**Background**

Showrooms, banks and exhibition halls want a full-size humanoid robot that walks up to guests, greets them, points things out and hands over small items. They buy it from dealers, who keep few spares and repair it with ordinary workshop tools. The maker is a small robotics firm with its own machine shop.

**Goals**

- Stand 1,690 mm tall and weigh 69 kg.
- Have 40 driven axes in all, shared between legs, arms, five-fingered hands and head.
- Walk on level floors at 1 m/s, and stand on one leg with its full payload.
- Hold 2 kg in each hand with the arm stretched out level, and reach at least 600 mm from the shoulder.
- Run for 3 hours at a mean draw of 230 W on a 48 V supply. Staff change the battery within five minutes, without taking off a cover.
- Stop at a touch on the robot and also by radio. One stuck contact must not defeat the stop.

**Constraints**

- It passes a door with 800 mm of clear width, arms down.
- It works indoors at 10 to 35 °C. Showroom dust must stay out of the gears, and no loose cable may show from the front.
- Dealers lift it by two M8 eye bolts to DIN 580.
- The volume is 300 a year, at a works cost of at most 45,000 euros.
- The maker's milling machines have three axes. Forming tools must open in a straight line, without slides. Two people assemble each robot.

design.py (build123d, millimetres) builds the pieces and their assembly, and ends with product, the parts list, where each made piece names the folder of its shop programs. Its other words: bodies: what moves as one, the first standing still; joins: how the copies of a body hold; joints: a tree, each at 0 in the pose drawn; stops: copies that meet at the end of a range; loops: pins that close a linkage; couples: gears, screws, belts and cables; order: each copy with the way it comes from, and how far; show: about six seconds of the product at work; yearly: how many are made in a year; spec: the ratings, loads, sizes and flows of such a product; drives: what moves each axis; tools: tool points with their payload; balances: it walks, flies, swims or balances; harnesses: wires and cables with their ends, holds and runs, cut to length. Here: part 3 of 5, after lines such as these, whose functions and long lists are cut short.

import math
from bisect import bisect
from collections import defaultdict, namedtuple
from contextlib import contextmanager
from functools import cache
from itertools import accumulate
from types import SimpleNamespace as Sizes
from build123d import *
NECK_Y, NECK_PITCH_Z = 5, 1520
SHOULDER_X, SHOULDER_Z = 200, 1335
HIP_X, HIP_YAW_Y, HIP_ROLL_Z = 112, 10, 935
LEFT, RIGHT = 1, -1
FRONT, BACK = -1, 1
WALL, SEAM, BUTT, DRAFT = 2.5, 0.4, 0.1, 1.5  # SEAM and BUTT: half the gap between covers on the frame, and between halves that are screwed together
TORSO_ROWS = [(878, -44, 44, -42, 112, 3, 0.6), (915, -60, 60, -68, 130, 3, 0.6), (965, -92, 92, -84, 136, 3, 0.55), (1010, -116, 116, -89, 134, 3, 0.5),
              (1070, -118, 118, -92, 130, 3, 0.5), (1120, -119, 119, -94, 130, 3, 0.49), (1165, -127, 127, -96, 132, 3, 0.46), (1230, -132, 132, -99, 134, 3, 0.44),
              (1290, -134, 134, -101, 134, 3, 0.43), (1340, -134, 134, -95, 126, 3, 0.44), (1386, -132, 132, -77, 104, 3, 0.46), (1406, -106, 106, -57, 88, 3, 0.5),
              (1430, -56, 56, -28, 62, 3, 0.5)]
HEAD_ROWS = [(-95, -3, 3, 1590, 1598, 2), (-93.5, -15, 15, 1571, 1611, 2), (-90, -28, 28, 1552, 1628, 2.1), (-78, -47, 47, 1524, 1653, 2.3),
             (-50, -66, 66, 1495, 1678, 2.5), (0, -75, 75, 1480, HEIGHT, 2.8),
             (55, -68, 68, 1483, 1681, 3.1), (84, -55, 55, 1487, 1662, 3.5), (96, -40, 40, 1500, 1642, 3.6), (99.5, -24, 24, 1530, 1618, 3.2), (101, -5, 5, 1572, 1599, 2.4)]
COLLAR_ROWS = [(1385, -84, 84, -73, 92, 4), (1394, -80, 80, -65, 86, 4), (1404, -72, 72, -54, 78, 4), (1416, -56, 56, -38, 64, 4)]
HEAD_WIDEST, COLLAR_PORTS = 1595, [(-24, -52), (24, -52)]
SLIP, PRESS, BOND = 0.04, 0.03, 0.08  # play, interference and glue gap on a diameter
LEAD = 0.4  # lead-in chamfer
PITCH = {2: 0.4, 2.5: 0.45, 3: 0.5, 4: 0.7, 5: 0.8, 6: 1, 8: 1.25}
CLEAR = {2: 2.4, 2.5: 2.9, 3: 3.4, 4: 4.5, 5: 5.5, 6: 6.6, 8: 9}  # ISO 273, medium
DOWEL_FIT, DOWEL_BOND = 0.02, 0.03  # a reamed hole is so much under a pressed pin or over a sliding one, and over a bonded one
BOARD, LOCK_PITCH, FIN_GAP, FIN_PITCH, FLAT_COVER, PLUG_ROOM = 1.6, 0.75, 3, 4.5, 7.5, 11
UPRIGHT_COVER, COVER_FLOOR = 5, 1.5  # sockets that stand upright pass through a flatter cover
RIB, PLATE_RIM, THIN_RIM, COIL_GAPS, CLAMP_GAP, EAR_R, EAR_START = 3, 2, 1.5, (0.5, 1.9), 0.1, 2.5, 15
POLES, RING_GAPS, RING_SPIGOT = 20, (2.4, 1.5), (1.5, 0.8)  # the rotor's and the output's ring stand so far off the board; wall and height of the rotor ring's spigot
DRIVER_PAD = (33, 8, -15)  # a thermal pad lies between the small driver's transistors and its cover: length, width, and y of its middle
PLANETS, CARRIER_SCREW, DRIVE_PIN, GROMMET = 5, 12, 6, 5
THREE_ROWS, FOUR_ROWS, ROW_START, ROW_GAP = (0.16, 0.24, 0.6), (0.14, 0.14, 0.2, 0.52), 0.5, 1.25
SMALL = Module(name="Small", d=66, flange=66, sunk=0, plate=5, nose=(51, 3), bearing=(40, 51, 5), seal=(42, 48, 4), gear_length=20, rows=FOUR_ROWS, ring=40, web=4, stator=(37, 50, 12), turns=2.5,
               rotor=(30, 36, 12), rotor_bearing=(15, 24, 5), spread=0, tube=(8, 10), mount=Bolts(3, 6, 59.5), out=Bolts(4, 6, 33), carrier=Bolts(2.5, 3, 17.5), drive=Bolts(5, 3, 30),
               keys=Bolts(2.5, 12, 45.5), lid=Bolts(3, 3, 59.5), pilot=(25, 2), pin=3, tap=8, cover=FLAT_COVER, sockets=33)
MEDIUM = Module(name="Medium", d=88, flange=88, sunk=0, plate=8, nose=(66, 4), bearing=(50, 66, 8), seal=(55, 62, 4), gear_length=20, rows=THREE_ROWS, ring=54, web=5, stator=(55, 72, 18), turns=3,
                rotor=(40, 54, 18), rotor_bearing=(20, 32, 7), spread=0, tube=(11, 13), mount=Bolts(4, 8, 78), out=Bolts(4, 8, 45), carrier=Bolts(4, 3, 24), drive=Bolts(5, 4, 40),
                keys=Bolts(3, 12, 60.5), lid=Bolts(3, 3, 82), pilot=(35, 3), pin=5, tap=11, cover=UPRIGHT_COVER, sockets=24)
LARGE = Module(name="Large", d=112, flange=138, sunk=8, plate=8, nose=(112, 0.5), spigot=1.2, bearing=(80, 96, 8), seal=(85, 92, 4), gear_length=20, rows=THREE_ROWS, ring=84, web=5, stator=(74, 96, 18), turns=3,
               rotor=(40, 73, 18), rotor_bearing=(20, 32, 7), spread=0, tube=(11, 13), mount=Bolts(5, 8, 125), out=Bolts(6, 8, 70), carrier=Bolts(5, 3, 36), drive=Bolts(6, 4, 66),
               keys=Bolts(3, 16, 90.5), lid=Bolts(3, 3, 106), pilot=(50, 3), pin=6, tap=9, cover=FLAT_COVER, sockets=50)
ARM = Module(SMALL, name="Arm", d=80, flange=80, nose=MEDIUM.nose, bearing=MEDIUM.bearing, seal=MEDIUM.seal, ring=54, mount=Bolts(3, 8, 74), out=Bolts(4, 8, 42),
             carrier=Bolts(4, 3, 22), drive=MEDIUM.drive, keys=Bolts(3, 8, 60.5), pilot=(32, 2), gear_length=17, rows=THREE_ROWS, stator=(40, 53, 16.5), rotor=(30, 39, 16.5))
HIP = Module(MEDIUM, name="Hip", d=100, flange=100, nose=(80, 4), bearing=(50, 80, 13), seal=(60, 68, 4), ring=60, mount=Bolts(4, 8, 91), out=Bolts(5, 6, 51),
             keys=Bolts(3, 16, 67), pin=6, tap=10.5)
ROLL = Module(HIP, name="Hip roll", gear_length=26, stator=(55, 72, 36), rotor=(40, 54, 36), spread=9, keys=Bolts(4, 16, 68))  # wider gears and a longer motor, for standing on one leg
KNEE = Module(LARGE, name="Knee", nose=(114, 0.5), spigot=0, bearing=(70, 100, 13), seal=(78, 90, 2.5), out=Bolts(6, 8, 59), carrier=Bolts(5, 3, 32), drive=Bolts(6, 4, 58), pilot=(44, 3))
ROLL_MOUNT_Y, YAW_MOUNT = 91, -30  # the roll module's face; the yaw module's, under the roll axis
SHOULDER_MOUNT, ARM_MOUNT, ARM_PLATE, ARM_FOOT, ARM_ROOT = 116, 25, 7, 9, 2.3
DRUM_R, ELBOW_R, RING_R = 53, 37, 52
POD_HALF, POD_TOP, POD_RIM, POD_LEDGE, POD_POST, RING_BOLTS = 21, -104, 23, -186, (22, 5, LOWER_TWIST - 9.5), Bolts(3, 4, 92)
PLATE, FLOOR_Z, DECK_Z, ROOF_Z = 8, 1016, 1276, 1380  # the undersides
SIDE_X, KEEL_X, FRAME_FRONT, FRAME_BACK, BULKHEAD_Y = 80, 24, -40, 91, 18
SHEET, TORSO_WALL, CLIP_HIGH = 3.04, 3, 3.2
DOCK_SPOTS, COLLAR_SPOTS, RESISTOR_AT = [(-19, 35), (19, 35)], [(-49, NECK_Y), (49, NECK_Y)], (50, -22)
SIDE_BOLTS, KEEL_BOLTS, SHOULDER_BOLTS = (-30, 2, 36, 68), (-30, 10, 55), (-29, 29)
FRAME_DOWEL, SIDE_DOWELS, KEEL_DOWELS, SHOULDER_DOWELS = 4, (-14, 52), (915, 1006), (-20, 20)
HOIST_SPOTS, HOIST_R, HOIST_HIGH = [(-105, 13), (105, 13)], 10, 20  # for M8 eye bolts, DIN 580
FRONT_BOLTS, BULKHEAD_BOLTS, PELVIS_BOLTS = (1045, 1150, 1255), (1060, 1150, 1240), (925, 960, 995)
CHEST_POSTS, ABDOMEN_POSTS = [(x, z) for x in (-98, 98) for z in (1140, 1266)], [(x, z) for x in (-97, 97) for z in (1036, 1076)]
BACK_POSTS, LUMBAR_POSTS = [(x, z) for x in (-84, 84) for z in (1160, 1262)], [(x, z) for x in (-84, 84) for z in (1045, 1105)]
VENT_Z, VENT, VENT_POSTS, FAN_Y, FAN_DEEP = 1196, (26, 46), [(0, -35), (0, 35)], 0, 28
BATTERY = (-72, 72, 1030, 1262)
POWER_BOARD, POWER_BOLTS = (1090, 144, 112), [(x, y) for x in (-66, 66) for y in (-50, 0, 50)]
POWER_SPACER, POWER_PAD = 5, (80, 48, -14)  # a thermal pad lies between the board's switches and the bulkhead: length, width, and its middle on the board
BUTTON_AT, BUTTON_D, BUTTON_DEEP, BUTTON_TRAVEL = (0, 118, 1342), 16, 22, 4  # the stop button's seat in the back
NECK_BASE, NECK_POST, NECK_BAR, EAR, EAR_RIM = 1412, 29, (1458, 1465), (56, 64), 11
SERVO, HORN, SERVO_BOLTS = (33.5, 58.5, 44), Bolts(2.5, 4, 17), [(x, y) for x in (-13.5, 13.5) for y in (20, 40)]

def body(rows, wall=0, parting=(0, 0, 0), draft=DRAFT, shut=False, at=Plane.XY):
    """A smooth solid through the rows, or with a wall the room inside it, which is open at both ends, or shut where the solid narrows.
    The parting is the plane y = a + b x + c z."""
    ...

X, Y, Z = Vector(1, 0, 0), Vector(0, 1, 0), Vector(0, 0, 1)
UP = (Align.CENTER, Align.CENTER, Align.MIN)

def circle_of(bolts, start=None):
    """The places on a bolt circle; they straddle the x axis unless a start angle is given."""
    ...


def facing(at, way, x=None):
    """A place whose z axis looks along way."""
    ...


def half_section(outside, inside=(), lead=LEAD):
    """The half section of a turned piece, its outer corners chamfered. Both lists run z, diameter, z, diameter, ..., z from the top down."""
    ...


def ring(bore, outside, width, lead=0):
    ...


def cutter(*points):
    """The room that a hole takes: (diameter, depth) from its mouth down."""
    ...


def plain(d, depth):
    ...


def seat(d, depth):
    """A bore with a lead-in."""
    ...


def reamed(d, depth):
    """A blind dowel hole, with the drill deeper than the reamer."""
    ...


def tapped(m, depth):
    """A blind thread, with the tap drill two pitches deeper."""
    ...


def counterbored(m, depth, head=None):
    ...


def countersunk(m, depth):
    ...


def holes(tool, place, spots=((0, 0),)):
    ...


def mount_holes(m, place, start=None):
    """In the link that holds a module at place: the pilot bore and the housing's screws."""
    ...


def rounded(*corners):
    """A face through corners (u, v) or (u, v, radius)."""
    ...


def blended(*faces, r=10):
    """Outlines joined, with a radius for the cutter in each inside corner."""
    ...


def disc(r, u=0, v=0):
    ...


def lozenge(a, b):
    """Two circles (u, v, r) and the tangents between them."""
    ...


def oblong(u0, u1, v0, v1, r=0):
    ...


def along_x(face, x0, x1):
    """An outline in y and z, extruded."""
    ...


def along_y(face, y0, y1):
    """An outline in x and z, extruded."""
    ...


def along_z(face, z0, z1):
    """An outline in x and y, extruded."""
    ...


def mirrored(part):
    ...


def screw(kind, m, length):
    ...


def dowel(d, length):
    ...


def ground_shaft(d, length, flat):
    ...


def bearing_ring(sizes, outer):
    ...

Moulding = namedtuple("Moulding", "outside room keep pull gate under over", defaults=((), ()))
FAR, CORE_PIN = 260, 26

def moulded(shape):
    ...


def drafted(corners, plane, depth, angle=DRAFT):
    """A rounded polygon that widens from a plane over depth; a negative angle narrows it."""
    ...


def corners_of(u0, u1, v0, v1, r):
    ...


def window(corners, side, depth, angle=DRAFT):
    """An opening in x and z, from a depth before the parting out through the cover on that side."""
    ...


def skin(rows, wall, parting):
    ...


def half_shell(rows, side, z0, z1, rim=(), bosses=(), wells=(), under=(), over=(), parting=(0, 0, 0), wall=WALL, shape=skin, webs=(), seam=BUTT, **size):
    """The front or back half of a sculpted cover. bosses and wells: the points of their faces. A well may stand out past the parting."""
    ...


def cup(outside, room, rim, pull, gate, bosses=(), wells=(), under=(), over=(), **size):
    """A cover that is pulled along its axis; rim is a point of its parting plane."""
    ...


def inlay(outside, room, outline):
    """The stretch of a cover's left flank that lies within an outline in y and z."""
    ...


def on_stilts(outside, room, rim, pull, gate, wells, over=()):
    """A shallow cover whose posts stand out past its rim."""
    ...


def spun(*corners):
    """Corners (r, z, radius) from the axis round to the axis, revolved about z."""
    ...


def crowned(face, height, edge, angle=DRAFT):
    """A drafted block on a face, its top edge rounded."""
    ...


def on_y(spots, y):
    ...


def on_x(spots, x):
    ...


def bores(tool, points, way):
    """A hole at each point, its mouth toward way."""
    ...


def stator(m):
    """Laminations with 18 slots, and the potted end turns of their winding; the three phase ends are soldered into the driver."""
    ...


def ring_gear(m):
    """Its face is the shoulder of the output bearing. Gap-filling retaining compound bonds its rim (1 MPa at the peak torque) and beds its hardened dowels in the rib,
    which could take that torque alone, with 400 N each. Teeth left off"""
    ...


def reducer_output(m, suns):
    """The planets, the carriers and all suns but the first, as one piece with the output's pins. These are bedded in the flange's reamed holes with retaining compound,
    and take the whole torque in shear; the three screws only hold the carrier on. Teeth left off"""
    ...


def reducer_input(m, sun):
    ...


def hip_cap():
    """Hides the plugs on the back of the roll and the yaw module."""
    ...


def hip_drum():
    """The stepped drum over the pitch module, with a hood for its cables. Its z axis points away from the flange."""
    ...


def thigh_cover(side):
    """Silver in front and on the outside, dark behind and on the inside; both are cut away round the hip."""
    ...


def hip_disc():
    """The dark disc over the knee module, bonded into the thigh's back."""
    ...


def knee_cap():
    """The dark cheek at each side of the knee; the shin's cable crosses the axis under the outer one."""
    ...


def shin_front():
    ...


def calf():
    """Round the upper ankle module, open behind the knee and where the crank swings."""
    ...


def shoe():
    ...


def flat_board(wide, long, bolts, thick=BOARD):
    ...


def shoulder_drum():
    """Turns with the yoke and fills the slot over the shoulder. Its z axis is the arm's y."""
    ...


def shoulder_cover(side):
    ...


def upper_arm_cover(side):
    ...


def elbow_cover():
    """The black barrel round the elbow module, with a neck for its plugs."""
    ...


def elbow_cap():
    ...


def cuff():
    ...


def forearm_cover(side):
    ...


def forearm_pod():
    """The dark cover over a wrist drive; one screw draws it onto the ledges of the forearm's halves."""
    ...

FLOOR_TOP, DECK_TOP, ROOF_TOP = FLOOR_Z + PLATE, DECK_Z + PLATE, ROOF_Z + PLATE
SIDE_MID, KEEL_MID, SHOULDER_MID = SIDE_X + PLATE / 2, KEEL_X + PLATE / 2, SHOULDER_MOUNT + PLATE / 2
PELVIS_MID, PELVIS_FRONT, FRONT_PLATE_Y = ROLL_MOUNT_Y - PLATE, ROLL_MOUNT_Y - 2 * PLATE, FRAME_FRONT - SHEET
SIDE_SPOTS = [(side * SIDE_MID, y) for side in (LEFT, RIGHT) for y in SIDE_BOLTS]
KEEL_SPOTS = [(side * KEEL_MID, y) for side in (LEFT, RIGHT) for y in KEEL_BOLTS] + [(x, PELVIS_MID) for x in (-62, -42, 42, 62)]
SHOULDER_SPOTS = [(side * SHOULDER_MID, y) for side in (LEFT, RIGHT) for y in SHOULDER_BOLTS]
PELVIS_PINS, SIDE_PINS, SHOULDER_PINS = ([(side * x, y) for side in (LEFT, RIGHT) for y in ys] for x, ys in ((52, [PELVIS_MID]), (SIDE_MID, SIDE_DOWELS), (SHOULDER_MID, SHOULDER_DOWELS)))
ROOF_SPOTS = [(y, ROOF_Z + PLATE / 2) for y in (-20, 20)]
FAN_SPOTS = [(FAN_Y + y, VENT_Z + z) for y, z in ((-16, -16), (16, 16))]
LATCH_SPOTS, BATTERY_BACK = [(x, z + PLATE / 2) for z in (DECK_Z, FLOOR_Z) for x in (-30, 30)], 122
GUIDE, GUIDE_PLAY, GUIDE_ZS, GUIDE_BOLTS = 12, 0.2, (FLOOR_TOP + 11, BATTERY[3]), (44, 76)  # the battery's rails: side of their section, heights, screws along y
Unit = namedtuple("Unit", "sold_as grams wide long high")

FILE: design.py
UNITS = {"Perception computer": Unit("GPU computer module with heat sink and fan, 24 V 60 W", 850, 104, 104, 48),
         "Motion computer": Unit("16-core motion computer with CAN and Wi-Fi, 12 V 35 W", 420, 80, 76, 34),
         "Inertial unit": Unit("inertial measurement unit, 12 V 0.5 W", 40, 30, 24, 14),
         "Stop receiver": Unit("wireless emergency stop receiver with one instant and two delayed safety contacts, 12 V 1 W", 70, 50, 30, 18),
         "Braking resistor": Unit("aluminium-clad braking resistor 6.8 ohm, 1500 J a pulse, with a 150 C thermal fuse", 50, 34, 24, 20),
         "Speaker": Unit("boxed loudspeaker 5 W 4 ohm", 90, 96, 30, 26),
         "Waist camera": Unit("depth camera, USB 5 V 2 W", 35, 46, 20, 16),
         "Head camera": Unit("depth, colour and fisheye camera bar with microphones, USB 5 V 3 W", 80, 66, 20, 36),
         "Display": Unit("4 inch face display in its frame, USB 5 V 2 W", 160, 84, 66, 60),
         "Lidar": Unit("lidar, USB 5 V 4 W", 200, 56, 58, 52)}
UNIT_HEIGHTS = {"Perception computer": 1212, "Speaker": 1052, "Stop receiver": 1198, "Waist camera": 920, "Head camera": 1648, "Display": 1598, "Lidar": 1532}
FRONT_UNITS = ("Speaker", "Stop receiver")


def dowel_seat():
    """A frame dowel is pressed into the edge of one plate, and slides into the face of the next."""
    return reamed(FRAME_DOWEL - DOWEL_FIT, 6.5)


def dowel_socket():
    return reamed(FRAME_DOWEL + DOWEL_FIT, 4.5)


def ears(name):
    return [(side * (UNITS[name].wide / 2 + 5), 0) for side in (LEFT, RIGHT)]


def ear_spots(name):
    return [(x, UNIT_HEIGHTS[name]) for x, _ in ears(name)]

def boxed_unit(name):
    unit = UNITS[name]
    with BuildPart() as piece:
        add(along_z(oblong(-unit.wide / 2, unit.wide / 2, -unit.long / 2, unit.long / 2, 4), 0, unit.high))
        add(along_z(oblong(-unit.wide / 2 - 9, unit.wide / 2 + 9, -5, 5, 3), 0, WALL))
        add(holes(plain(CLEAR[3], WALL), Pos(0, 0, WALL), ears(name)), mode=Mode.SUBTRACT)
        with Locations((0, 0, unit.high)):
            if "computer" in name:  # fins
                with GridLocations(6, 0, unit.wide // 6 - 2, 1):
                    Box(3.5, unit.long, 24, mode=Mode.SUBTRACT)
            elif "camera" in name or name == "Speaker":  # lenses, cones
                with GridLocations(unit.wide / 2, 0, 2, 1):
                    Cone(unit.long / 8, unit.long / 2, 4, mode=Mode.SUBTRACT)
    return piece.part


def make_pelvis():
    """Holds both hip roll modules; its hoop shows between the thighs."""
    half = [(44, 836, 12), (62, 900), (80, 976), (80, FLOOR_Z)]
    middle = rounded(*half, *[(-x, *rest) for x, *rest in half[::-1]])
    with BuildPart() as piece:
        add(along_y(middle & oblong(-FAR, FAR, 900, FLOOR_Z), PELVIS_FRONT, PELVIS_MID))
        add([along_y(disc(64, side * HIP_X, HIP_ROLL_Z), PELVIS_FRONT, PELVIS_MID) for side in (LEFT, RIGHT)], mode=Mode.SUBTRACT)  # the hip brackets swing here
        add(along_y(blended(middle, lozenge(*[(side * HIP_X, HIP_ROLL_Z, HIP.d / 2 + 2) for side in (RIGHT, LEFT)]), r=14), PELVIS_MID, ROLL_MOUNT_Y))
        add(along_y(rounded((-30, 856, 6), (30, 856, 6), (38, 888, 6), (-38, 888, 6)), 0, 120), mode=Mode.SUBTRACT)
        add([along_y(oblong(-22, 22, *span, 10), 0, 120) for span in ((950, 992), (908, 934))], mode=Mode.SUBTRACT)  # the upper one passes the legs' cables
        for side in (LEFT, RIGHT):
            add(mount_holes(HIP, facing((side * HIP_X, ROLL_MOUNT_Y, HIP_ROLL_Z), -Y)), mode=Mode.SUBTRACT)
            add(bores(counterbored(4, 2 * PLATE, PLATE), [(side * KEEL_MID, ROLL_MOUNT_Y, z) for z in PELVIS_BOLTS], Y), mode=Mode.SUBTRACT)
        add(holes(tapped(4, 10), Pos(0, 0, FLOOR_Z), KEEL_SPOTS[6:]) + holes(dowel_seat(), Pos(0, 0, FLOOR_Z), PELVIS_PINS), mode=Mode.SUBTRACT)
        add(bores(dowel_socket(), [(side * KEEL_MID, PELVIS_FRONT, z) for side in (LEFT, RIGHT) for z in KEEL_DOWELS], -Y), mode=Mode.SUBTRACT)
    return piece.part


def make_keel():
    """Braces the pelvis against the floor of the torso."""
    with BuildPart() as piece:
        add(along_x(oblong(FRAME_FRONT, PELVIS_FRONT, 908, FLOOR_Z), -PLATE / 2, PLATE / 2))
        add(along_x(oblong(-14, 54, 924, 996, 10), -PLATE, PLATE), mode=Mode.SUBTRACT)
        add(bores(tapped(4, 10), [(0, y, FLOOR_Z) for y in KEEL_BOLTS], Z) + bores(tapped(4, 10), [(0, PELVIS_FRONT, z) for z in PELVIS_BOLTS], Y), mode=Mode.SUBTRACT)
        add(bores(tapped(3, 7.5), [(0, FRAME_FRONT, UNIT_HEIGHTS["Waist camera"])], -Y) + bores(dowel_seat(), [(0, PELVIS_FRONT, z) for z in KEEL_DOWELS], Y), mode=Mode.SUBTRACT)
    return piece.part


def make_floor():
    with BuildPart() as piece:
        add(along_z(rounded((-90, FRAME_FRONT), (90, FRAME_FRONT), (90, 88), (60, BATTERY_BACK), (-60, BATTERY_BACK), (-90, 88)), FLOOR_Z, FLOOR_TOP))
        add(along_z(oblong(-18, 18, -34, -8, 6), FLOOR_Z, FLOOR_TOP), mode=Mode.SUBTRACT)  # the legs' cables
        add(holes(counterbored(4, PLATE), Pos(0, 0, FLOOR_TOP), KEEL_SPOTS) + bores(counterbored(4, PLATE), [(*spot, FLOOR_Z) for spot in SIDE_SPOTS], -Z), mode=Mode.SUBTRACT)
        add(holes(plain(3, PLATE), Pos(0, 40, FLOOR_TOP) * Rot(0, 0, 90), ears("Inertial unit")), mode=Mode.SUBTRACT)
        add(holes(plain(3, PLATE), Pos(*RESISTOR_AT, FLOOR_TOP), ears("Braking resistor")), mode=Mode.SUBTRACT)
        add(bores(tapped(4, 10), on_y(LATCH_SPOTS[2:], BATTERY_BACK), Y), mode=Mode.SUBTRACT)
        add(holes(dowel_socket(), Pos(0, 0, FLOOR_TOP), SIDE_PINS) + bores(dowel_socket(), [(*spot, FLOOR_Z) for spot in PELVIS_PINS], -Z), mode=Mode.SUBTRACT)
    return piece.part


def make_side_plate():
    half = PLATE / 2
    with BuildPart() as piece:
        add(along_x(oblong(FRAME_FRONT, FRAME_BACK, FLOOR_TOP, DECK_Z), -half, half))
        add([along_x(face, -half, half) for face in (disc(18, FAN_Y, VENT_Z), oblong(-24, 10, 1046, 1136, 10), oblong(36, 77, 1046, 1142, 10), oblong(36, 77, 1158, 1254, 10))], mode=Mode.SUBTRACT)
        add(bores(tapped(4, 10), [(0, y, DECK_Z) for y in SIDE_BOLTS], Z) + bores(tapped(4, 10), [(0, y, FLOOR_TOP) for y in SIDE_BOLTS], -Z), mode=Mode.SUBTRACT)
        add([tool for z, way in ((DECK_Z, Z), (FLOOR_TOP, -Z)) for tool in bores(dowel_seat(), [(0, y, z) for y in SIDE_DOWELS], way)], mode=Mode.SUBTRACT)
        add(bores(tapped(4, 10), [(0, FRAME_FRONT, z) for z in FRONT_BOLTS], -Y), mode=Mode.SUBTRACT)
        add(bores(tapped(3, 7.5), [(0, FRAME_BACK, z) for _, z in BACK_POSTS[:2] + LUMBAR_POSTS[:2]], Y), mode=Mode.SUBTRACT)
        add(bores(plain(3, PLATE), on_x(FAN_SPOTS + [(y, z + VENT_Z) for y, z in VENT_POSTS], half), X), mode=Mode.SUBTRACT)
        add(bores(plain(CLEAR[4], PLATE), [(half, BULKHEAD_Y + half, z) for z in BULKHEAD_BOLTS], X), mode=Mode.SUBTRACT)
        add(bores(plain(4, PLATE), [(half, y, z) for y in GUIDE_BOLTS for z in GUIDE_ZS], X), mode=Mode.SUBTRACT)
    return piece.part


def make_battery_guide():
    """A rail on the side plate, with a tapered nose. Four of them lead the pack for 50 mm before it meets the dock's blades."""
    start, half, nose = BULKHEAD_Y + PLATE + 2, GUIDE / 2, FRAME_BACK - 9
    with BuildPart() as piece:
        add(along_z(rounded((start, -half), (nose, -half), (FRAME_BACK, 2 - half), (FRAME_BACK, half - 2), (nose, half), (start, half)), 0, GUIDE))
        add(along_y(rounded((nose, GUIDE), (FRAME_BACK, GUIDE - 2), (FRAME_BACK, GUIDE)), -half, half), mode=Mode.SUBTRACT)
        add(holes(countersunk(4, GUIDE), Pos(0, 0, GUIDE), [(y, 0) for y in GUIDE_BOLTS]), mode=Mode.SUBTRACT)
    return piece.part


def make_bulkhead():
    """Parts the battery from the electronics, carries these, and takes the power board's heat to the frame."""
    pad_top = POWER_BOARD[0] + POWER_PAD[2] + POWER_PAD[1] / 2
    with BuildPart() as piece:
        add(along_y(oblong(-SIDE_X, SIDE_X, FLOOR_TOP + 2, DECK_Z - 2), BULKHEAD_Y, BULKHEAD_Y + PLATE))
        add([along_y(face, 0, 40) for face in (oblong(-50, 50, pad_top + 4, 1128, 10), oblong(-42, 42, 1178, 1254, 10))], mode=Mode.SUBTRACT)
        add(bores(plain(3, PLATE), on_y([(x, z + POWER_BOARD[0]) for x, z in POWER_BOLTS] + ear_spots("Perception computer"), BULKHEAD_Y), -Y), mode=Mode.SUBTRACT)
        for side in (LEFT, RIGHT):
            add(bores(tapped(4, 10), [(side * SIDE_X, BULKHEAD_Y + PLATE / 2, z) for z in BULKHEAD_BOLTS], X * side), mode=Mode.SUBTRACT)
    return piece.part


def make_deck():
    """Lies on the side plates, and carries the shoulders."""
    edge = SHOULDER_MOUNT + PLATE
    with BuildPart() as piece:
        half = [(96, FRAME_FRONT), (edge, -34), (edge, 50), (88, FRAME_BACK + 4), (50, BATTERY_BACK)]
        add(along_z(rounded(*half, *[(-x, y) for x, y in half[::-1]]), DECK_Z, DECK_TOP))
        add([along_z(face, DECK_Z, DECK_TOP) for face in (oblong(-70, 70, -30, 10, 10), oblong(-13, 13, 27, 43, 3))], mode=Mode.SUBTRACT)
        add(holes(counterbored(4, PLATE), Pos(0, 0, DECK_TOP), SIDE_SPOTS) + holes(plain(CLEAR[4], PLATE), Pos(0, 0, DECK_TOP), SHOULDER_SPOTS), mode=Mode.SUBTRACT)
        add(holes(plain(3, PLATE), Pos(0, 0, DECK_TOP), [(x, 82) for x, _ in ears("Motion computer")] + DOCK_SPOTS), mode=Mode.SUBTRACT)
        add(bores(tapped(4, 10), on_y(LATCH_SPOTS[:2], BATTERY_BACK), Y), mode=Mode.SUBTRACT)
        add(holes(dowel_socket(), Pos(0, 0, DECK_TOP), SHOULDER_PINS) + bores(dowel_socket(), [(*spot, DECK_Z) for spot in SIDE_PINS], -Z), mode=Mode.SUBTRACT)
    return piece.part


def make_shoulder_plate():
    """Drawn about the shoulder's axis; its x = 0 is the face for the pitch module."""
    foot = DECK_TOP - SHOULDER_Z
    with BuildPart() as piece:
        add(along_x(disc(50) + rounded((-34, foot), (34, foot), (26, ROOF_TOP - SHOULDER_Z + 1, 3), (-26, ROOF_TOP - SHOULDER_Z + 1, 3)), 0, PLATE))
        add(mount_holes(MEDIUM, facing((0, 0, 0), X)) + holes(plain(3, PLATE), facing((PLATE, 0, 0), X), circle_of(RING_BOLTS, 0)), mode=Mode.SUBTRACT)
        add(bores(tapped(4, 10), [(PLATE / 2, y, foot) for y in SHOULDER_BOLTS], -Z) + bores(dowel_seat(), [(PLATE / 2, y, foot) for y in SHOULDER_DOWELS], -Z), mode=Mode.SUBTRACT)
        add(bores(counterbored(4, PLATE), [(PLATE, y, z - SHOULDER_Z) for y, z in ROOF_SPOTS], X), mode=Mode.SUBTRACT)
    return piece.part


def make_roof():
    """Ties the shoulders together, holds the neck's bearing and yaw servo, and has a boss on each shoulder for the hoist."""
    with BuildPart() as piece:
        half = [(SHOULDER_MOUNT, -26), (SHOULDER_MOUNT, 26), (50, 56)]
        add(along_z(rounded(*half, *[(-x, y) for x, y in half[::-1]]), ROOF_Z, ROOF_TOP))
        add([along_z(disc(HOIST_R, *spot), ROOF_TOP, ROOF_TOP + HOIST_HIGH) for spot in HOIST_SPOTS])
        add(holes(tapped(8, 16), Pos(0, 0, ROOF_TOP + HOIST_HIGH), HOIST_SPOTS), mode=Mode.SUBTRACT)
        add([Pos(0, NECK_Y, ROOF_TOP) * tool for tool in (seat(37 - DOWEL_FIT, 7), plain(33, PLATE))], mode=Mode.SUBTRACT)  # 6805
        add([along_z(oblong(x - 8, x + 8, 4, 36, 6), ROOF_Z, ROOF_TOP) for x in (-31, 31)], mode=Mode.SUBTRACT)  # the head's cables
        add(holes(counterbored(2.5, PLATE, 4), Pos(0, NECK_Y, ROOF_TOP), SERVO_BOLTS) + holes(plain(3, PLATE), Pos(0, 0, ROOF_TOP), COLLAR_SPOTS), mode=Mode.SUBTRACT)
        for side in (LEFT, RIGHT):
            add(bores(tapped(4, 10), on_x(ROOF_SPOTS, side * SHOULDER_MOUNT), X * side), mode=Mode.SUBTRACT)
    return piece.part


def make_front_plate():
    """Stiffens the frame and carries chest and abdomen; drawn flat, with the robot's z along y."""
    with BuildPart() as piece:
        add(along_z(oblong(-103, 103, FLOOR_TOP + 4, DECK_Z - 4, 6), 0, SHEET))
        add([along_z(face, 0, SHEET) for face in (oblong(-74, 74, 1072, 1180, 10), oblong(-74, 74, 1216, 1260, 10))], mode=Mode.SUBTRACT)
        add(bores(plain(CLEAR[4], SHEET), [(side * SIDE_MID, z) for side in (LEFT, RIGHT) for z in FRONT_BOLTS], -Z), mode=Mode.SUBTRACT)
        add(bores(plain(CLEAR[3], SHEET), CHEST_POSTS + ABDOMEN_POSTS, -Z) + bores(plain(3, SHEET), [spot for name in FRONT_UNITS for spot in ear_spots(name)], -Z), mode=Mode.SUBTRACT)
    return piece.part


def make_power_board():
    return flat_board(*POWER_BOARD[1:], POWER_BOLTS)


def battery():
    """A grip, the on button and the charging socket in its back, a tab for two screws above and below, grooves for the rails, and flared slots with sprung contacts for the dock's blades."""
    x0, x1, _, top = BATTERY
    with BuildPart() as piece:
        add(along_z(rounded((x0, BULKHEAD_Y + PLATE + 1), (x1, BULKHEAD_Y + PLATE + 1), (x1, 138, 18), (x0, 138, 18)), FLOOR_TOP, top))
        add(along_y(oblong(-42, 42, FLOOR_Z - 6, DECK_TOP + 6, 8), BATTERY_BACK, BATTERY_BACK + 8))
        with BuildSketch(Plane.XZ):
            with Locations(*[(side * (SIDE_X - GUIDE / 2), z) for side in (LEFT, RIGHT) for z in GUIDE_ZS]):
                Rectangle(GUIDE + 2 * GUIDE_PLAY, GUIDE + 2 * GUIDE_PLAY)
        extrude(amount=-FRAME_BACK - 2, mode=Mode.SUBTRACT)
        add([along_z(rounded((x - 3, 26), (x + 3, 26), (x + 1, 30), (x - 1, 30)), top - 10, top) for x in (-5, 5)], mode=Mode.SUBTRACT)
        add([along_y(oblong(-45, 45, top - 52, top - 24, 10), 116, 140), along_y(disc(8, -24, top - 76), 136, 140), along_y(disc(6, 24, top - 76), 128, 140)], mode=Mode.SUBTRACT)
        add([along_y(oblong(x - 1, x + 1, top - 10, top), 0, 42) for x in (-5, 5)] + bores(plain(CLEAR[4], 8), on_y(LATCH_SPOTS, BATTERY_BACK + 8), Y), mode=Mode.SUBTRACT)
    return piece.part


def battery_dock():
    with BuildPart() as piece:
        add([along_z(oblong(-12.5, 12.5, 27.5, 42.5, 3), BATTERY[3] + 1, DECK_TOP + 6), along_z(oblong(-24, 24, 30, 40, 3), DECK_TOP, DECK_TOP + WALL)])
        add([along_y(oblong(x - 1, x + 1, BATTERY[3] - 9, BATTERY[3] + 2), 31, 41) for x in (-5, 5)])
        add(holes(plain(CLEAR[3], WALL), Pos(0, 0, DECK_TOP + WALL), DOCK_SPOTS), mode=Mode.SUBTRACT)
    return piece.part


def stop_button():
    """Its collar lies on z = 0."""
    with BuildPart() as piece:
        revolve(half_section((9, 22, 0, BUTTON_D, -10, BUTTON_D - 1.5, -BUTTON_DEEP)), Axis.Z)
        add(Pos(0, 0, 9) * cutter((8.2, 0), (8.2, 5), (11.2, 5), (11.2, 9 + BUTTON_TRAVEL)), mode=Mode.SUBTRACT)
    return piece.part


def stop_mushroom():
    with BuildPart() as piece:
        add(spun((5.5, 0), (5.5, 4), (4, 4), (4, 9 + BUTTON_TRAVEL), (14.5, 9 + BUTTON_TRAVEL, 1), (14.5, 22, 6)))
    return piece.part


def fan():
    """Blows out through the flank; the air comes in round the hips, and round the neck past the motion computer. Frame and wheel as one"""
    with BuildPart() as piece:
        add(along_z(oblong(-20, 20, -20, 20, 3) - disc(18.5), 0, FAN_DEEP))
        Cylinder(8, FAN_DEEP, align=UP)
        with PolarLocations(13, 7):
            Box(12, 1, FAN_DEEP - 2, align=UP)
        add(holes(plain(CLEAR[3], FAN_DEEP), Pos(0, 0, FAN_DEEP), [(x, y) for x in (-16, 16) for y in (-16, 16)]), mode=Mode.SUBTRACT)
    return piece.part


def cable_clip(d):
    """Stands on z = 0; the cable runs along x."""
    with BuildPart() as piece:
        add([along_z(oblong(-3, 3, -4.5, 4.5), 0, 1), along_x(disc(CLIP_HIGH - 0.3, 0, CLIP_HIGH), -2, 2)])
        add(along_x(disc(d / 2, 0, CLIP_HIGH), -3, 3), mode=Mode.SUBTRACT)
    return piece.part


# ================================================================ neck and head
HEAD_PLATE_Y, HEAD_POSTS, HEAD_RIB_Y = -26, [(0, 1585), (0, 1630)], 62
HEAD_JOINS = on_y([(-30, 1675), (30, 1675), (-49, 1513), (49, 1513)], -28)
HEAD_SERVO = facing((SERVO[2] / 2, NECK_Y, NECK_PITCH_Z), X)


def servo_case():
    wide, long, deep = SERVO
    with BuildPart() as piece:
        add(along_z(oblong(-wide / 2, wide / 2, -13.75, long - 13.75, 3), -deep, 0))
        add(holes(plain(2.5, 5), Pos(), SERVO_BOLTS) + holes(plain(2.5, 5), Pos(0, 0, 5 - deep), SERVO_BOLTS) + [plain(10.1, 6)], mode=Mode.SUBTRACT)
    return piece.part


def servo_horn():
    with BuildPart() as piece:
        revolve(half_section((7, 25.01, 0.5, 10, -5.9)), Axis.Z)
        add(holes(plain(HORN.m, 6), Pos(0, 0, 7), circle_of(HORN)), mode=Mode.SUBTRACT)
    return piece.part


def make_neck_fork():
    """The open black neck: a foot on the yaw servo, and two posts for the pitch axis with a bar between them."""
    foot, top = ROOF_Z + 7, NECK_PITCH_Z + 16
    with BuildPart() as piece:
        side_view = rounded((-26, NECK_BASE + 8), (26, NECK_BASE + 8), (17, 1450, 60), (16, top, 15), (-16, top, 15), (-17, 1450, 60))
        add(along_x(side_view, -NECK_POST - 8, NECK_POST + 8))
        add([along_y(oblong(-NECK_POST, NECK_POST, *span, 10), -40, 40) for span in ((NECK_BASE + 22, NECK_BAR[0]), (NECK_BAR[1], 1600))], mode=Mode.SUBTRACT)
        add(along_y(oblong(-NECK_POST, NECK_POST, NECK_BASE + 22, 1600, 10), -10, 40), mode=Mode.SUBTRACT)
        add(along_z(oblong(-10, 10, 13, 23, 4.9), NECK_BASE, NECK_BASE + 24), mode=Mode.SUBTRACT)  # the head's cables
        add(along_y(oblong(-13, 13, NECK_BASE + 13, NECK_BASE + 30, 4.9), 18, 40), mode=Mode.SUBTRACT)  # their slot opens to the back with a blunt edge
        add(along_z(disc(12.4), foot, NECK_BASE + 8))
        add(holes(counterbored(HORN.m, 50, NECK_BASE + 22 - foot - 20), Pos(0, 0, NECK_BASE + 22), circle_of(HORN)), mode=Mode.SUBTRACT)
        add(holes(counterbored(HORN.m, 8, 3), facing((NECK_POST + 8, 0, NECK_PITCH_Z), X), circle_of(HORN)), mode=Mode.SUBTRACT)
        add(bores(seat(6 - DOWEL_FIT, 8), [(-NECK_POST - 8, 0, NECK_PITCH_Z)], -X), mode=Mode.SUBTRACT)
    return piece.part


def make_head_frame():
    """A cheek for the pitch servo, a plate for display, camera and lidar, and a rib for the skull"""
    cheek = -SERVO[2] / 2
    with BuildPart() as piece:
        add(along_y(rounded((-38, 1524, 4), (cheek - 6, 1504), (-16, 1504, 4), (-10, 1524, 10), (38, 1524, 4), (52, 1590, 10), (44, 1656, 6), (-44, 1656, 6), (-52, 1590, 10)), HEAD_PLATE_Y, HEAD_PLATE_Y + 6))
        add(along_x(rounded((HEAD_PLATE_Y, 1504), (24, 1504, 10), (24, 1568, 6), (HEAD_PLATE_Y, 1568)), cheek - 6, cheek))
        add([along_y(oblong(x - 13, x + 13, 1576, 1630, 10), HEAD_PLATE_Y, 0) for x in (-23, 23)], mode=Mode.SUBTRACT)
        add(along_y(oblong(-5, 5, 1577, 1638, 4), HEAD_PLATE_Y, HEAD_RIB_Y))
        add(holes(counterbored(2.5, 6), HEAD_SERVO * Pos(0, 0, -SERVO[2] - 6) * Rot(0, 180, 0), SERVO_BOLTS), mode=Mode.SUBTRACT)
        add(bores(seat(8 + DOWEL_FIT, 6), [(cheek - 6, NECK_Y, NECK_PITCH_Z)], -X) + bores(tapped(3, 7.5), on_y(HEAD_POSTS, HEAD_RIB_Y), Y), mode=Mode.SUBTRACT)
        add(bores(plain(3, 6), on_y(ear_spots("Display") + ear_spots("Head camera") + ear_spots("Lidar"), HEAD_PLATE_Y), -Y), mode=Mode.SUBTRACT)
    return piece.part


@cache
def head_skin(rows, wall, _=(0, 0, 0)):
    return body(rows, wall, (HEAD_WIDEST, 0, 0), 0, True, Plane.XZ)


def ear_outline(more=0):
    return Pos(0, HEAD_WIDEST) * Rot(0, 0, 90) * Face(Wire([Edge.make_ellipse(EAR[1] + more, EAR[0] + more)]))


def head_cover(side):
    neck = drafted(corners_of(-41, 41, 1440, 1516, 4), Plane.XZ.offset(-side * 46 - NECK_Y), side * 60)
    screws = dict(bosses=HEAD_JOINS) if side == FRONT else dict(wells=HEAD_JOINS + on_y(HEAD_POSTS, HEAD_RIB_Y))
    face = []
    if side == FRONT:  # the panel between the face's two creases, and the slot that the lidar looks out of
        face = [window([(-35, 1524, 3), (35, 1524, 3), (41, 1640, 14), (-41, 1640, 14)], side, 60) - head_skin(tuple(HEAD_ROWS), 0.5), window(corners_of(-32, 32, 1501, 1519, 6), side, 80)]
    return half_shell(HEAD_ROWS, side, 1440, 1730, under=[neck, along_x(ear_outline(), -FAR, FAR)], over=face, shape=head_skin, **screws)._replace(gate=Z)


def ear():
    """The oval at each side of the head with the seam round its middle, bonded into the skull."""
    seam = along_x(ear_outline(0.7 - EAR_RIM) - ear_outline(-0.7 - EAR_RIM), 45, FAR) - head_skin(tuple(HEAD_ROWS), 0.7)
    return inlay(head_skin(tuple(HEAD_ROWS), 0), head_skin(tuple(HEAD_ROWS), WALL), ear_outline(-BOND))._replace(over=[seam])


# ================================================================ torso covers
WAIST_LINE = [(-170, 1066), (-86, 1070, 10), (-34, 1132, 30), (-2, 1134), (22, 1133, 20), (60, 1122, 20), (170, 1119)]  # where silver meets dark: y, z
ARMHOLE = along_x(disc(RING_R + 0.8, 0, SHOULDER_Z), -FAR, FAR)


def light_arc(more=0):
    half = [(107 + more, 1226 - more), (92 + more, 1272, 60), (62, 1297 + more, 40)], [(57, 1284 - more, 34), (86 - more, 1264, 55), (103 - more, 1226 - more)]
    corners = [*half[0], *[(-x, *rest) for x, *rest in (*half[0][::-1], *half[1][::-1])], *half[1]]
    return window(corners, FRONT, 45, 0.6)


def bezel_outline(side=LEFT, more=0):
    """In front of an armhole."""
    return window([(side * x, z, *r) for x, z, *r in ((150, 1290 - more), (105 - more, 1313 - more, 4), (105 - more, 1369 + more, 4), (150, 1386 + more))], FRONT, 42 - more, 0.6)


def shoulder_slot(more=0):
    return window(corners_of(110 - more, 114 + more, 1318 - more, 1364 + more, 1), FRONT, 42, 0.6)


def torso_layer(outer, inner, within):
    """What lies between two depths under the torso's skin."""
    with BuildPart() as piece:
        add(skin(tuple(TORSO_ROWS), outer, (0, 0, 0)) & within)
        add(skin(tuple(TORSO_ROWS), inner, (0, 0, 0)), mode=Mode.SUBTRACT)
    return piece.part


@cache
def make_left_shoulder_bezel():
    """The dark frame of the light bar in front of the shoulder, bonded into the chest."""
    with BuildPart() as piece:
        add(torso_layer(-0.8, TORSO_WALL, bezel_outline()))
        add([ARMHOLE, shoulder_slot(BOND)], mode=Mode.SUBTRACT)
    return piece.part


def make_right_shoulder_bezel():
    return mirrored(make_left_shoulder_bezel())


def shoulder_lamp():
    return torso_layer(-0.4, TORSO_WALL, shoulder_slot())


def battery_window():
    x, top = BATTERY[1] + 1, BATTERY[3] + 1
    half = [(44, FLOOR_Z - 8, 8), (44, FLOOR_TOP - 1, 3), (x, FLOOR_TOP - 1, 3), (x, top, 3), (44, top, 3), (44, DECK_TOP + 8, 8)]
    return window([*half, *[(-x, *rest) for x, *rest in half[::-1]]], BACK, 100)


def upper_torso(side):
    lower = along_x(rounded(*[(y, z + SEAM, *r) for y, z, *r in WAIST_LINE], (170, 900), (-170, 900)), -FAR, FAR)
    half, low = (58, 1390) if side == FRONT else (62, 1410)
    neckline = window([(-72, 1460), (-half, low, 14), (half, low, 14), (72, 1460)], side, -5)
    vent = along_x(lozenge(*[(0, VENT_Z + k * (VENT[1] - VENT[0]), VENT[0] + 0.8) for k in (-1, 1)]), -FAR, FAR)
    screws = dict(bosses=on_y(CHEST_POSTS, FRONT_PLATE_Y)) if side == FRONT else dict(wells=on_y(BACK_POSTS, FRAME_BACK))
    hoist = [along_z(lozenge((x, y, HOIST_R + 1), (x, -20, HOIST_R + 2)), ROOF_TOP, 1460) for x, y in HOIST_SPOTS if side == BACK]
    floor = facing(BUTTON_AT, -Y) * Pos(0, 0, TORSO_WALL)  # the stop button's dish
    dish, bowl = floor * cutter((BUTTON_D + 0.2, -1), (BUTTON_D + 0.4, TORSO_WALL), (32, TORSO_WALL), (44, 60)), floor * cutter((37, 0), (49, 57))
    windows = [light_arc(BOND), bezel_outline(LEFT, BOND), bezel_outline(RIGHT, BOND)] if side == FRONT else [battery_window(), dish]
    return half_shell(TORSO_ROWS, side, 1040, 1445, under=[lower, ARMHOLE, vent, *hoist], over=[neckline, *windows], wall=TORSO_WALL, webs=[bowl] * (side == BACK), seam=SEAM, **screws)


def lower_torso(side):
    upper = along_x(rounded(*[(y, z - SEAM, *r) for y, z, *r in WAIST_LINE], (170, 1300), (-170, 1300)), -FAR, FAR) & along_y(oblong(-FAR, FAR, 900, 1400), *sorted((-side, side * 170)))
    if side == FRONT:
        hips = [drafted([(k * 35, 860), (k * 35, FLOOR_Z - 3, 66), (k * 200, FLOOR_Z - 3), (k * 200, 860)], Plane.XZ.offset(40), -100) for k in (LEFT, RIGHT)]
        slots = [window(corners_of(x - 10, x + 10, 1050, 1054, 1.5), side, 80, 0.6) for x in (-42, -14, 14, 42)] + [window(corners_of(-30, 30, 915, 925, 4), side, 55, 0.6)]
        return half_shell(TORSO_ROWS, side, 886, 1160, bosses=on_y(ABDOMEN_POSTS, FRONT_PLATE_Y), under=hips, over=[upper, *slots], wall=TORSO_WALL, seam=SEAM)
    arches = [facing((x, 180, HIP_ROLL_Z), Y) * cutter((118, 0), (114.5, 88.5)) for x in (-HIP_X, HIP_X)]
    return half_shell(TORSO_ROWS, side, 892, 1160, [(FRAME_BACK + 1, 892), (FRAME_BACK + 1, FLOOR_Z - 3, 4), (SEAM, FLOOR_Z - 1)], wells=on_y(LUMBAR_POSTS, FRAME_BACK),
                      over=[upper, battery_window(), *arches], wall=TORSO_WALL, seam=SEAM)


def light_guide():
    """The milky arc in the chest; an LED strip lies behind it from end to end."""
    rows = tuple(TORSO_ROWS)
    return Moulding(skin(rows, 0, (0, 0, 0)), skin(rows, TORSO_WALL, (0, 0, 0)), light_arc(), -Y, Z)


def collar():
    return cup(body(COLLAR_ROWS, draft=0), body(COLLAR_ROWS, WALL, draft=0, shut=True), (0, 0, ROOF_TOP), Z, X, wells=[(*spot, ROOF_TOP) for spot in COLLAR_SPOTS],
               over=[Pos(0, NECK_Y, NECK_BASE + 50) * cutter((60, 0), (58, 52)), *holes(cutter((6, 0), (4, 60)), Pos(0, 0, NECK_BASE + 40), COLLAR_PORTS)])


def vent_grille():
    """In the flank, on two posts that reach the side plate, with a duct down to the fan. Its z axis is the robot's x."""
    out = 38
    outside, room = (crowned(Pos(0, 0, out - 5 - w) * oblong(w - VENT[0], VENT[0] - w, w - VENT[1], VENT[1] - w, VENT[0] - 0.5 - w), 10, 4 - w) for w in (0, WALL))
    slots = [drafted(corners_of(-17, 17, y - 2, y + 2, 1), Plane.XY.offset(out + 2), 45, 0.6) for y in range(-24, 25, 6)]
    duct = facing((0, 0, FAN_DEEP + 0.5), -Z) * (cutter((39, 0), (39.6, 13)) - cutter((36.6, 0), (36, 13)))
    shape = on_stilts(outside, room - duct, (0, 0, out - 4), Z, X, [(*spot, 0) for spot in VENT_POSTS], slots)
    return shape._replace(outside=shape.outside + duct, keep=shape.keep + duct)


# ================================================================ the moulded pieces
def make_hip_cap():
    return moulded(hip_cap())


def make_hip_drum():
    return moulded(hip_drum())


def make_shoe():
    return moulded(shoe())


def make_shoulder_drum():
    return moulded(shoulder_drum())


def make_elbow_cover():
    return moulded(elbow_cover())


def make_elbow_cap():
    return moulded(elbow_cap())


def make_cuff():
    return moulded(cuff())


def make_forearm_front():
    return moulded(forearm_cover(FRONT))


def make_forearm_back():
    return moulded(forearm_cover(BACK))


def make_forearm_pod():
    return moulded(forearm_pod())


def make_visor():
    return moulded(head_cover(FRONT))


def make_skull():
    return moulded(head_cover(BACK))


def make_left_ear():
    return moulded(ear())


def make_right_ear():
    return mirrored(make_left_ear())


def make_chest():
    return moulded(upper_torso(FRONT))


def make_back():
    return moulded(upper_torso(BACK))


def make_abdomen():
    return moulded(lower_torso(FRONT))


def make_lumbar_cover():
    return moulded(lower_torso(BACK))


def make_light_guide():
    return moulded(light_guide())


def make_collar():
    return moulded(collar())


def make_vent_grille():
    return moulded(vent_grille())


@cache
def make_left_thigh_front():
    return moulded(thigh_cover(FRONT))


def make_right_thigh_front():
    return mirrored(make_left_thigh_front())


@cache
def make_left_thigh_back():
    return moulded(thigh_cover(BACK))


def make_right_thigh_back():
    return mirrored(make_left_thigh_back())


@cache
def make_left_hip_disc():
    return moulded(hip_disc())


def make_right_hip_disc():
    return mirrored(make_left_hip_disc())


def make_left_knee_cap():
    return moulded(knee_cap())


def make_right_knee_cap():
    return mirrored(make_left_knee_cap())


@cache
def make_left_shin_cover():
    return moulded(shin_front())


def make_right_shin_cover():
    return mirrored(make_left_shin_cover())

@cache
def make_left_calf():
    return moulded(calf())


def make_right_calf():
    return mirrored(make_left_calf())


@cache
def make_left_shoulder_front():
    return moulded(shoulder_cover(FRONT))


def make_right_shoulder_front():
    return mirrored(make_left_shoulder_front())


@cache
def make_left_shoulder_back():
    return moulded(shoulder_cover(BACK))


def make_right_shoulder_back():
    return mirrored(make_left_shoulder_back())


@cache
def make_left_upper_arm_front():
    return moulded(upper_arm_cover(FRONT))


def make_right_upper_arm_front():
    return mirrored(make_left_upper_arm_front())


@cache
def make_left_upper_arm_back():
    return moulded(upper_arm_cover(BACK))


def make_right_upper_arm_back():
    return mirrored(make_left_upper_arm_back())


# ================================================================ the list of pieces, copies and steps
PIECES, SHAPES, PLACES, BODIES = {}, {}, defaultdict(list), defaultdict(list, torso=[])
JOINS, JOINTS, STOPS, LOOPS, COUPLES, DRIVES, TOOLS, HARNESSES, BENCHES = [], [], [], [], [], [], [], [], [[]]
ALLOY, FRAME, STEEL, SHELL, NYLON = "aluminium 7075-T6", "aluminium 6061-T6", "alloy steel 42CrMo4", "PC-ABS", "PA12"  # the steel is bought quenched and tempered
SILVER, GREY, BLACK, LIT, ANODISED = "#d3d4d9 paint", "#45464b plastic", "#232326 plastic", "#c4defa plastic", "black anodised"


def made(name, material=ALLOY, finish=ANODISED, **more):
    folder = name.lower().replace(" ", "_")
    PIECES[name], SHAPES[name] = {"folder": folder, "material": material, "finish": finish, **more}, globals()["make_" + folder]
    return name


def bought(name, sold_as, shape, **more):
    PIECES[name], SHAPES[name] = {"bought": sold_as, **more}, shape
    return name


def thread(d, start, end, male=False, pitch=None):
    return {"male": male, "d": d, "pitch": pitch or PITCH[d], "from": list(start), "to": list(end)}


def screw_piece(kind, m, length):
    """Machine screws are of class 10.9 or better; they and the lock rings are set with threadlocker."""
    size = f"{m}x{length}" if kind == "TAPPING" else f"M{m}x{length}"
    name = {"ISO4762": "Cap screw", "ISO10642": "Countersunk screw", "TAPPING": "Tapping screw"}[kind]
    return bought(f"{name} {size}", f"{kind} {size}", lambda: screw(kind, m, length), finish="blackened steel")


class Link:
    """A moving body and its frame. Places are given for the left side; on the right they are mirrored."""

    def __init__(self, name, frame, side=LEFT):
        self.name, self.frame, self.side = name, frame, side

    def handed(self, v):
        x, y, z = Vector(v)
        return Vector(x * self.side, y, z)

    def point(self, *p):
        return list((self.frame * Pos(self.handed(p))).position)

    def way(self, v):
        return list((self.frame * Pos(self.handed(v))).position - self.frame.position)

    def at(self, origin=(0, 0, 0), z=Z, x=None):
        """A frame on this body. On the right its x axis is mirrored if one is given, else its y axis."""
        x = self.handed(x) if x else self.handed(Y if abs(z.X) > 0.9 else X) * self.side
        return Link(self.name, self.frame * facing(self.handed(origin), self.handed(z), x))

    def on(self, other):
        return Link(other.name, self.frame, self.side)

    def hinge(self, name, moves, origin, axis, limits, pose=0, **more):
        axis = Vector(axis.X, axis.Y * self.side, axis.Z * self.side)
        travel = {"range": [round(limit - pose, 2) for limit in limits]} if limits else {}
        JOINTS.append({"name": name, "type": "hinge", "on": self.name, "moves": moves, "at": self.point(*origin), "axis": self.way(self.handed(axis)), **travel, **more})
        return Link(moves, self.frame * Location(self.handed(origin), axis, pose), self.side)

    def joint(self, kind, name, origin, axis, x=None, **more):
        """A link on a ball or a slide; its z axis is the joint's."""
        JOINTS.append({"name": name, "type": kind, "on": self.name, "moves": name, "at": self.point(*origin), "axis": self.way(axis), **more})
        return Link(name, self.at(origin, axis, x).frame)

    def loop(self, other, origin, axis=X, **more):
        LOOPS.append({"between": [self.name, other.name], "at": self.point(*origin), "axis": self.way(axis), **more})

    def copy(self, piece, place=Pos()):
        PLACES[piece].append(self.frame * place)
        BODIES[self.name].append(name := f"{piece}-{len(PLACES[piece])}")
        return name

    def step(self, names, way, travel=60, then=None):
        """The next step. To take it back, go along way, and then aside."""
        moves = {"path": [self.way(way * travel), self.way(then)]} if then else {"from": self.way(way), "travel": travel}
        BENCHES[-1].append({"put": names, **(moves if any("put" in s for s in BENCHES[-1]) else {})})

    def put(self, piece, way=Z, travel=60, place=Pos(), then=None, **joins):
        """A copy as the next step; press=, glue= and so on name what it is joined to."""
        self.step([name := self.copy(piece, place)], way, travel, then)
        JOINS.extend([name, other, kind] for kind, other in joins.items())
        return name

    def screws(self, m, length, spots=((0, 0),), z=0, kind="ISO4762"):
        """Screws along this frame's -z, their heads on z."""
        piece = screw_piece(kind, m, length)
        self.step(names := [self.copy(piece, Pos(*spot, z)) for spot in spots], Z, length + 4)
        return names[-1]

    def bolts(self, m, length, points, way, kind="ISO4762", then=None):
        """Screws with their heads on points of this link, driven from way."""
        piece = screw_piece(kind, m, length)
        self.step(names := [self.at(point, way).copy(piece) for point in points], way, length + (26 if then else 4), then)
        return names[-1]

    def pin(self, d, length, into, place=Pos(), travel=0):
        """A pressed dowel. In nylon it is a ground hinge pin, whose knurled end bites into its hole; knurl left off"""
        if PIECES[into.rpartition("-")[0]].get("material") == NYLON:
            name, sold_as, more = "Hinge pin", f"solid hinge pin {d} h8 x {length}, knurled at one end", {"material": "stainless steel 304", "finish": "steel"}
        else:
            name, sold_as, more = "Pin", f"ISO2338 {d}x{length}", {}
        return self.put(bought(f"{name} {d}x{length}", sold_as, lambda: dowel(d, length), **more), Z, travel or length + 4, place, press=into)

    def journal(self, d, length, flat=False, **joins):
        """A length of hardened shaft that fills its bearings from end to end."""
        sold_as = f"hardened ground shaft {d} h6 x {length}, chamfers {LEAD}" + ", with a flat" * flat
        return self.put(bought(f"Hardened pin {d}x{length}", sold_as, lambda: ground_shaft(d, length, flat), material="bearing steel 100Cr6", finish="steel"), Z, length + 4, **joins)

    def dowels(self, points, way, into):
        """Frame dowels, which stand 4 mm out of the face at these points."""
        for point in points:
            self.at(point, way).pin(FRAME_DOWEL, 10, into, Pos(0, 0, -6))

    def bearing(self, name, sold_as, sizes, inner, z, way, grams=None):
        """Both rings in one step; the outer one is on this link."""
        rings = []
        for link, outer in ((inner, False), (self, True)):
            mass = {"grams": round(grams * (0.67 if outer else 0.33)), "material": "bearing steel 100Cr6"} if grams else {}
            piece = bought(f"{name} {'outer' if outer else 'inner'} ring", sold_as, lambda outer=outer: bearing_ring(sizes, outer), finish="steel", **mass)
            rings.append(self.on(link).copy(piece, Pos(0, 0, z)))
        self.step(rings, way)
        return rings


@contextmanager
def bench(name):
    """What is put inside is built aside, as a group."""
    BENCHES.append([])
    yield ["@" + name]
    steps = BENCHES.pop()
    BENCHES[-1].append({"group": name, "steps": steps})


# Gearing: the pitch circles of the suns, rated and peak torque, degrees a second, grams of first sun and carriers. The catalogue gives the other parts' grams.
# A stage gives 1 + ring / sun
Gearing = namedtuple("Gearing", "name size suns rated peak speed grams")
ELBOW_GEARS = Gearing("Small", SMALL, (20, 20, 15, 15), 27, 70, 240, (4, 125))  # 121:1
ARM_GEARS = Gearing("Arm", ARM, (18, 18, 18), 27, 70, 240, (3, 197))  # 64:1
ANKLE_GEARS = ARM_GEARS._replace(peak=79, speed=540)  # the last sun's flanks bear 1350 MPa at the peak, 1010 at a toe-off
MEDIUM_GEARS = Gearing("Medium", MEDIUM, (24, 18, 18), 45, 145, 540, (5, 220))  # 52:1
YAW_GEARS = Gearing("Hip yaw", HIP, (25, 20, 20), 45, 145, 540, (7, 285))  # 54:1
ROLL_GEARS = Gearing("Hip roll", ROLL, (25, 20, 20), 95, 200, 375, (7, 355))
LARGE_GEARS = Gearing("Large", LARGE, (24, 24, 42), 90, 270, 480, (5, 580))  # 61:1
KNEE_GEARS = LARGE_GEARS._replace(name="Knee", size=KNEE, grams=(5, 555))
CATALOGUE = {"Small": Sizes(motor="0.26 N m, peak 0.8 N m, 4900 rpm", bearing="CRBT405A", ball="6802", stator=88, rotor=28, ring=108, rollers=26),
             "Medium": Sizes(motor="0.97 N m, peak 3.1 N m, 4900 rpm", bearing="RA5008", ball="6804", stator=230, rotor=135, ring=150, rollers=80),
             "Large": Sizes(motor="1.65 N m, peak 5 N m, 4900 rpm", bearing="RA8008", ball="6804", stator=400, rotor=270, ring=230, rollers=110),
             "Arm": Sizes(motor="0.47 N m, peak 1.4 N m, 5800 rpm", stator=122, rotor=60, ring=130), "Hip": Sizes(bearing="RB5013", ring=300, rollers=270),
             "Hip roll": Sizes(motor="1.95 N m, peak 6.2 N m, 3400 rpm", stator=420, rotor=270, ring=400), "Knee": Sizes(bearing="RB7013UU", ring=230, rollers=350)}


def fit_module(name, gears, fixed, moving, upright=False, driver=None, bundle=None, **drive):
    """Builds a module aside. fixed and moving are its frame on the link that holds it and on the link that it turns; bundle is the size of the cable that passes it."""
    m, size, core, wound = gears.size, gears.size.name, gears.size.core, gears.size.wound
    axle, like = SMALL if core is SMALL else MEDIUM, HIP if m is ROLL else m  # whose rotor bearings and encoders it takes, and whose flange
    front, hub, hollow = MEDIUM if m is ARM else like, LARGE if m is KNEE else m, m if m is ROLL else axle  # whose bearing, lock ring and seal; bearing plate; tube
    shafted, rating = MEDIUM if wound is LARGE else wound, CATALOGUE[wound.name]  # whose rotor shaft
    sold, kind, ratio = CATALOGUE[core.name], "Twist" if upright and core is SMALL else core.name, round(math.prod(1 + m.ring / sun for sun in gears.suns), 2)
    as_in = lambda other: Pos(0, 0, m.rear - other.rear)
    motor = f"frameless motor {m.stator[1]} x {m.stator[2] + 2 * m.turns:g}, stack {m.stator[2]}, {POLES} poles, 48 V, {rating.motor}"
    reducer = f"{'four' if m.rows is FOUR_ROWS else 'three'}-stage planetary reducer set {m.gear_d} x {m.gear_length}"
    steel = lambda grams: {"grams": grams, "material": "case-hardening steel 16MnCr5", "finish": "steel"}
    lock = lambda male, top: {} if m.sunk else {"threads": [thread(m.thread, (0, 0, top - LEAD), (0, 0, m.lock + LEAD), male, LOCK_PITCH)]}
    spin = fixed.hinge(f"{name} rotor", f"{name} rotor", (0, 0, 0), Z, None)
    with bench(f"{name} module") as group:
        case = fixed.put(made(f"{size} housing", **lock(False, 0)))
        coils = fixed.put(bought(f"{wound.name} stator", motor, lambda: stator(wound), grams=rating.stator, finish="copper"), Z if m.stout else -Z, place=as_in(wound), glue=case)
        plate = fixed.put(made(f"{hub.name} bearing plate", finish="aluminium"), Z, 70, as_in(hub), glue=case)
        balls = lambda z: fixed.bearing(f"{axle.name} rotor bearing", f"BEARING {sold.ball}", m.rotor_bearing, spin, z, Z)
        with bench(spin.name) as spindle:
            shaft = spin.put(made(f"{shafted.name} rotor shaft", STEEL, "steel"), place=as_in(shafted))
            rotor = spin.put(bought(f"{wound.name} rotor", motor, lambda: ring(*m.rotor), grams=rating.rotor, finish="nickel"), place=Pos(0, 0, m.rotor_seat), press=shaft)
            rear_inner, rear_outer = balls(m.disc + 1)
        spin.step(spindle, -Z)
        front_inner, front_outer = balls(m.wall - m.rotor_bearing[2])
        train = f"{reducer}, {ratio:.1f}:1"
        sun = spin.put(bought(f"{gears.name} sun gear", train, lambda: reducer_input(m, gears.suns[0]), **steel(gears.grams[0])), glue=shaft)
        fixed.put(bought(f"{size} ring gear", train, lambda: ring_gear(m), **steel(CATALOGUE[size].ring)), glue=case)
        screwed = [thread(m.carrier.m, (x, y, m.gears), (x, y, m.gears - m.web)) for x, y in circle_of(m.carrier, 60)]
        carrier = moving.put(bought(f"{gears.name} planet carrier", train, lambda: reducer_output(m, gears.suns), threads=screwed, **steel(gears.grams[1])))
        rollers = fixed.bearing(f"{front.name} output bearing", f"crossed roller bearing {CATALOGUE[front.name].bearing}", m.bearing, moving, m.gears, Z, CATALOGUE[front.name].rollers)
        flange = moving.put(made(f"{like.name} output flange", *(STEEL, "blackened steel") * (like is HIP or m is SMALL)), press=rollers[0], glue=carrier)
        moving.screws(m.carrier.m, CARRIER_SCREW, circle_of(m.carrier, 60), m.gears - m.web + CARRIER_SCREW + 0.5)
        nut = fixed.put(made(f"{front.name} lock ring", **lock(True, m.collar)))
        if m.sunk:
            fixed.screws(m.clamp.m, 10, circle_of(m.clamp), m.sunk + m.nose[1], "ISO10642")
        if m is not KNEE:
            fixed.put(bought(f"{front.name} lip seal", "shaft seal {} x {} x {}, NBR".format(*m.seal), lambda: ring(*m.seal), material="rubber NBR", finish="black rubber", grams=round(m.seal[0] / 15)),
                      place=Pos(0, 0, m.lock + 0.4), press=nut)  # lip and rim drawn as fitted
        moving.pin(m.pin, 10, flange, Pos(m.out.circle / 2, 0, m.face - 6))
        grommet = bundle and moving.put(bought(f"Grommet {bundle}", f"rubber grommet {bundle} x {m.tube[0]} x {GROMMET}", lambda: ring(bundle, m.tube[0], GROMMET, 0.5), material="rubber NBR", finish="black rubber"),
                                        place=Pos(0, 0, m.face - GROMMET), press=flange)
        tube = moving.put(made(f"{hollow.name} cable tube", "aluminium 6061-T6", "aluminium"), -Z, 90, as_in(hollow), glue=flange)
        rings = (spin, "rotor", shaft, m.magnet, f"{POLES} poles on its face"), (moving, "output", tube, m.tube_magnet, "magnetised across")
        for (link, part, host, sizes, poles), gap in zip(rings, RING_GAPS):
            link.put(bought(f"{axle.name} {part} encoder ring", "encoder magnet ring {:g} x {:g} x {:g}, N42SH, {}".format(*sizes, poles), lambda sizes=sizes: ring(*sizes), grams=3, finish="nickel"),
                     -Z, place=Pos(0, 0, m.board + gap), glue=host)
        board = fixed.put(made(f"{driver or kind} driver", "FR4", "green"), -Z, place=Pos(0, 0, m.board) * Rot(0, 180, 0), solder=coils)
        behind = fixed.at(z=-Z, x=-X)
        behind.screws(m.ears.m, 6, circle_of(m.ears, EAR_START), -m.rear)
        if kind == SMALL.name:
            behind.put(thermal_pad("Driver", DRIVER_PAD, FLAT_COVER - COVER_FLOOR), place=Pos(0, 0, -m.rear), glue=board)
        cover = fixed.put(made(f"{kind} cover", "aluminium 6061-T6"), -Z, place=as_in(core))
        behind.screws(m.lid.m, 8, circle_of(m.lid, -90), 2 - m.rear)
    JOINS.extend([[rear_inner, shaft, "press"], [rear_outer, plate, "glue"], [front_inner, shaft, "press"], [front_outer, plate, "press"]])
    COUPLES.append({"follows": spin.name, "drive": name, "ratio": ratio, "between": [sun, carrier], "unit": True})
    DRIVES.append({"joint": name, "by": [coils, rotor], "rated": gears.rated, "peak": gears.peak, "speed": gears.speed, **drive})
    return Sizes(name=name, size=m, group=group, fixed=fixed, moving=moving, board=board, stator=coils, cover=cover, housing=case, upright=upright, grommet=grommet)


def mount(module, travel=80, then=None):
    """Puts a module into its link from behind, and screws it there."""
    m = module.size
    module.fixed.step(module.group, -Z, travel, then)
    module.mounted = module.fixed.screws(m.mount.m, {3: 8, 4: 12, 5: 10}[m.mount.m], circle_of(m.mount), m.plate - m.mount.m - 0.2)


def bolt_output(module, thick, sunk=False, spots=None):
    m = module.size
    length = max(n for n in (10, 12, 14, 16, 20, 25, 30, 35) if n <= thick + m.tap - 1.5 * PITCH[m.out.m])
    module.bolted = module.moving.screws(m.out.m, length, spots or circle_of(m.out), m.face + thick, "ISO10642" if sunk else "ISO4762")


def copies(piece):
    shape = SHAPES[piece]()
    return [place * shape for place in PLACES[piece]]


def last(piece, before=0):
    return f"{piece}-{len(PLACES[piece]) - before}"


# ================================================================ putting it together
Pose = namedtuple("Pose", "pitch roll twist elbow fingers swing thumb")
POSES = {LEFT: Pose(0, 11.5, 0, 13, (8, 8, 8, 8), 40, 25), RIGHT: Pose(100, 6, -5, 37, (8, 62, 80, 80), 60, 25)}
HAND_OF = {LEFT: "left", RIGHT: "right"}
HALVES = [Link("torso", Pos(), side) for side in HAND_OF]
TAPPING = "TAPPING"
LEG_BUNDLE, BRANCH_BUNDLE = 4.5, 4  # across an AWG14 or an AWG16 pair with its CAN pair


def handed(link, name, *stuff, **more):
    return made(f"{HAND_OF[link.side].title()} {name}", *stuff, **more)


def lifted(points, by):
    return [tuple(Vector(point) + by) for point in points]


def bush(bore, outside, long):
    return bought(f"Bush {bore}x{long}", f"PTFE-lined bush {bore} x {outside} x {long}", lambda: ring(bore + SLIP, outside + 2 * PRESS, long, 0.3), material="bronze", finish="bronze")


def needle_bearing(bore, outside, long):
    """Cup and needles as one ring"""
    return bought(f"Needle bearing {bore}", f"drawn-cup needle bearing HK{bore}{long}", lambda: ring(bore + PRESS, outside + DOWEL_FIT, long, 0.5), material="bearing steel 100Cr6", finish="steel")
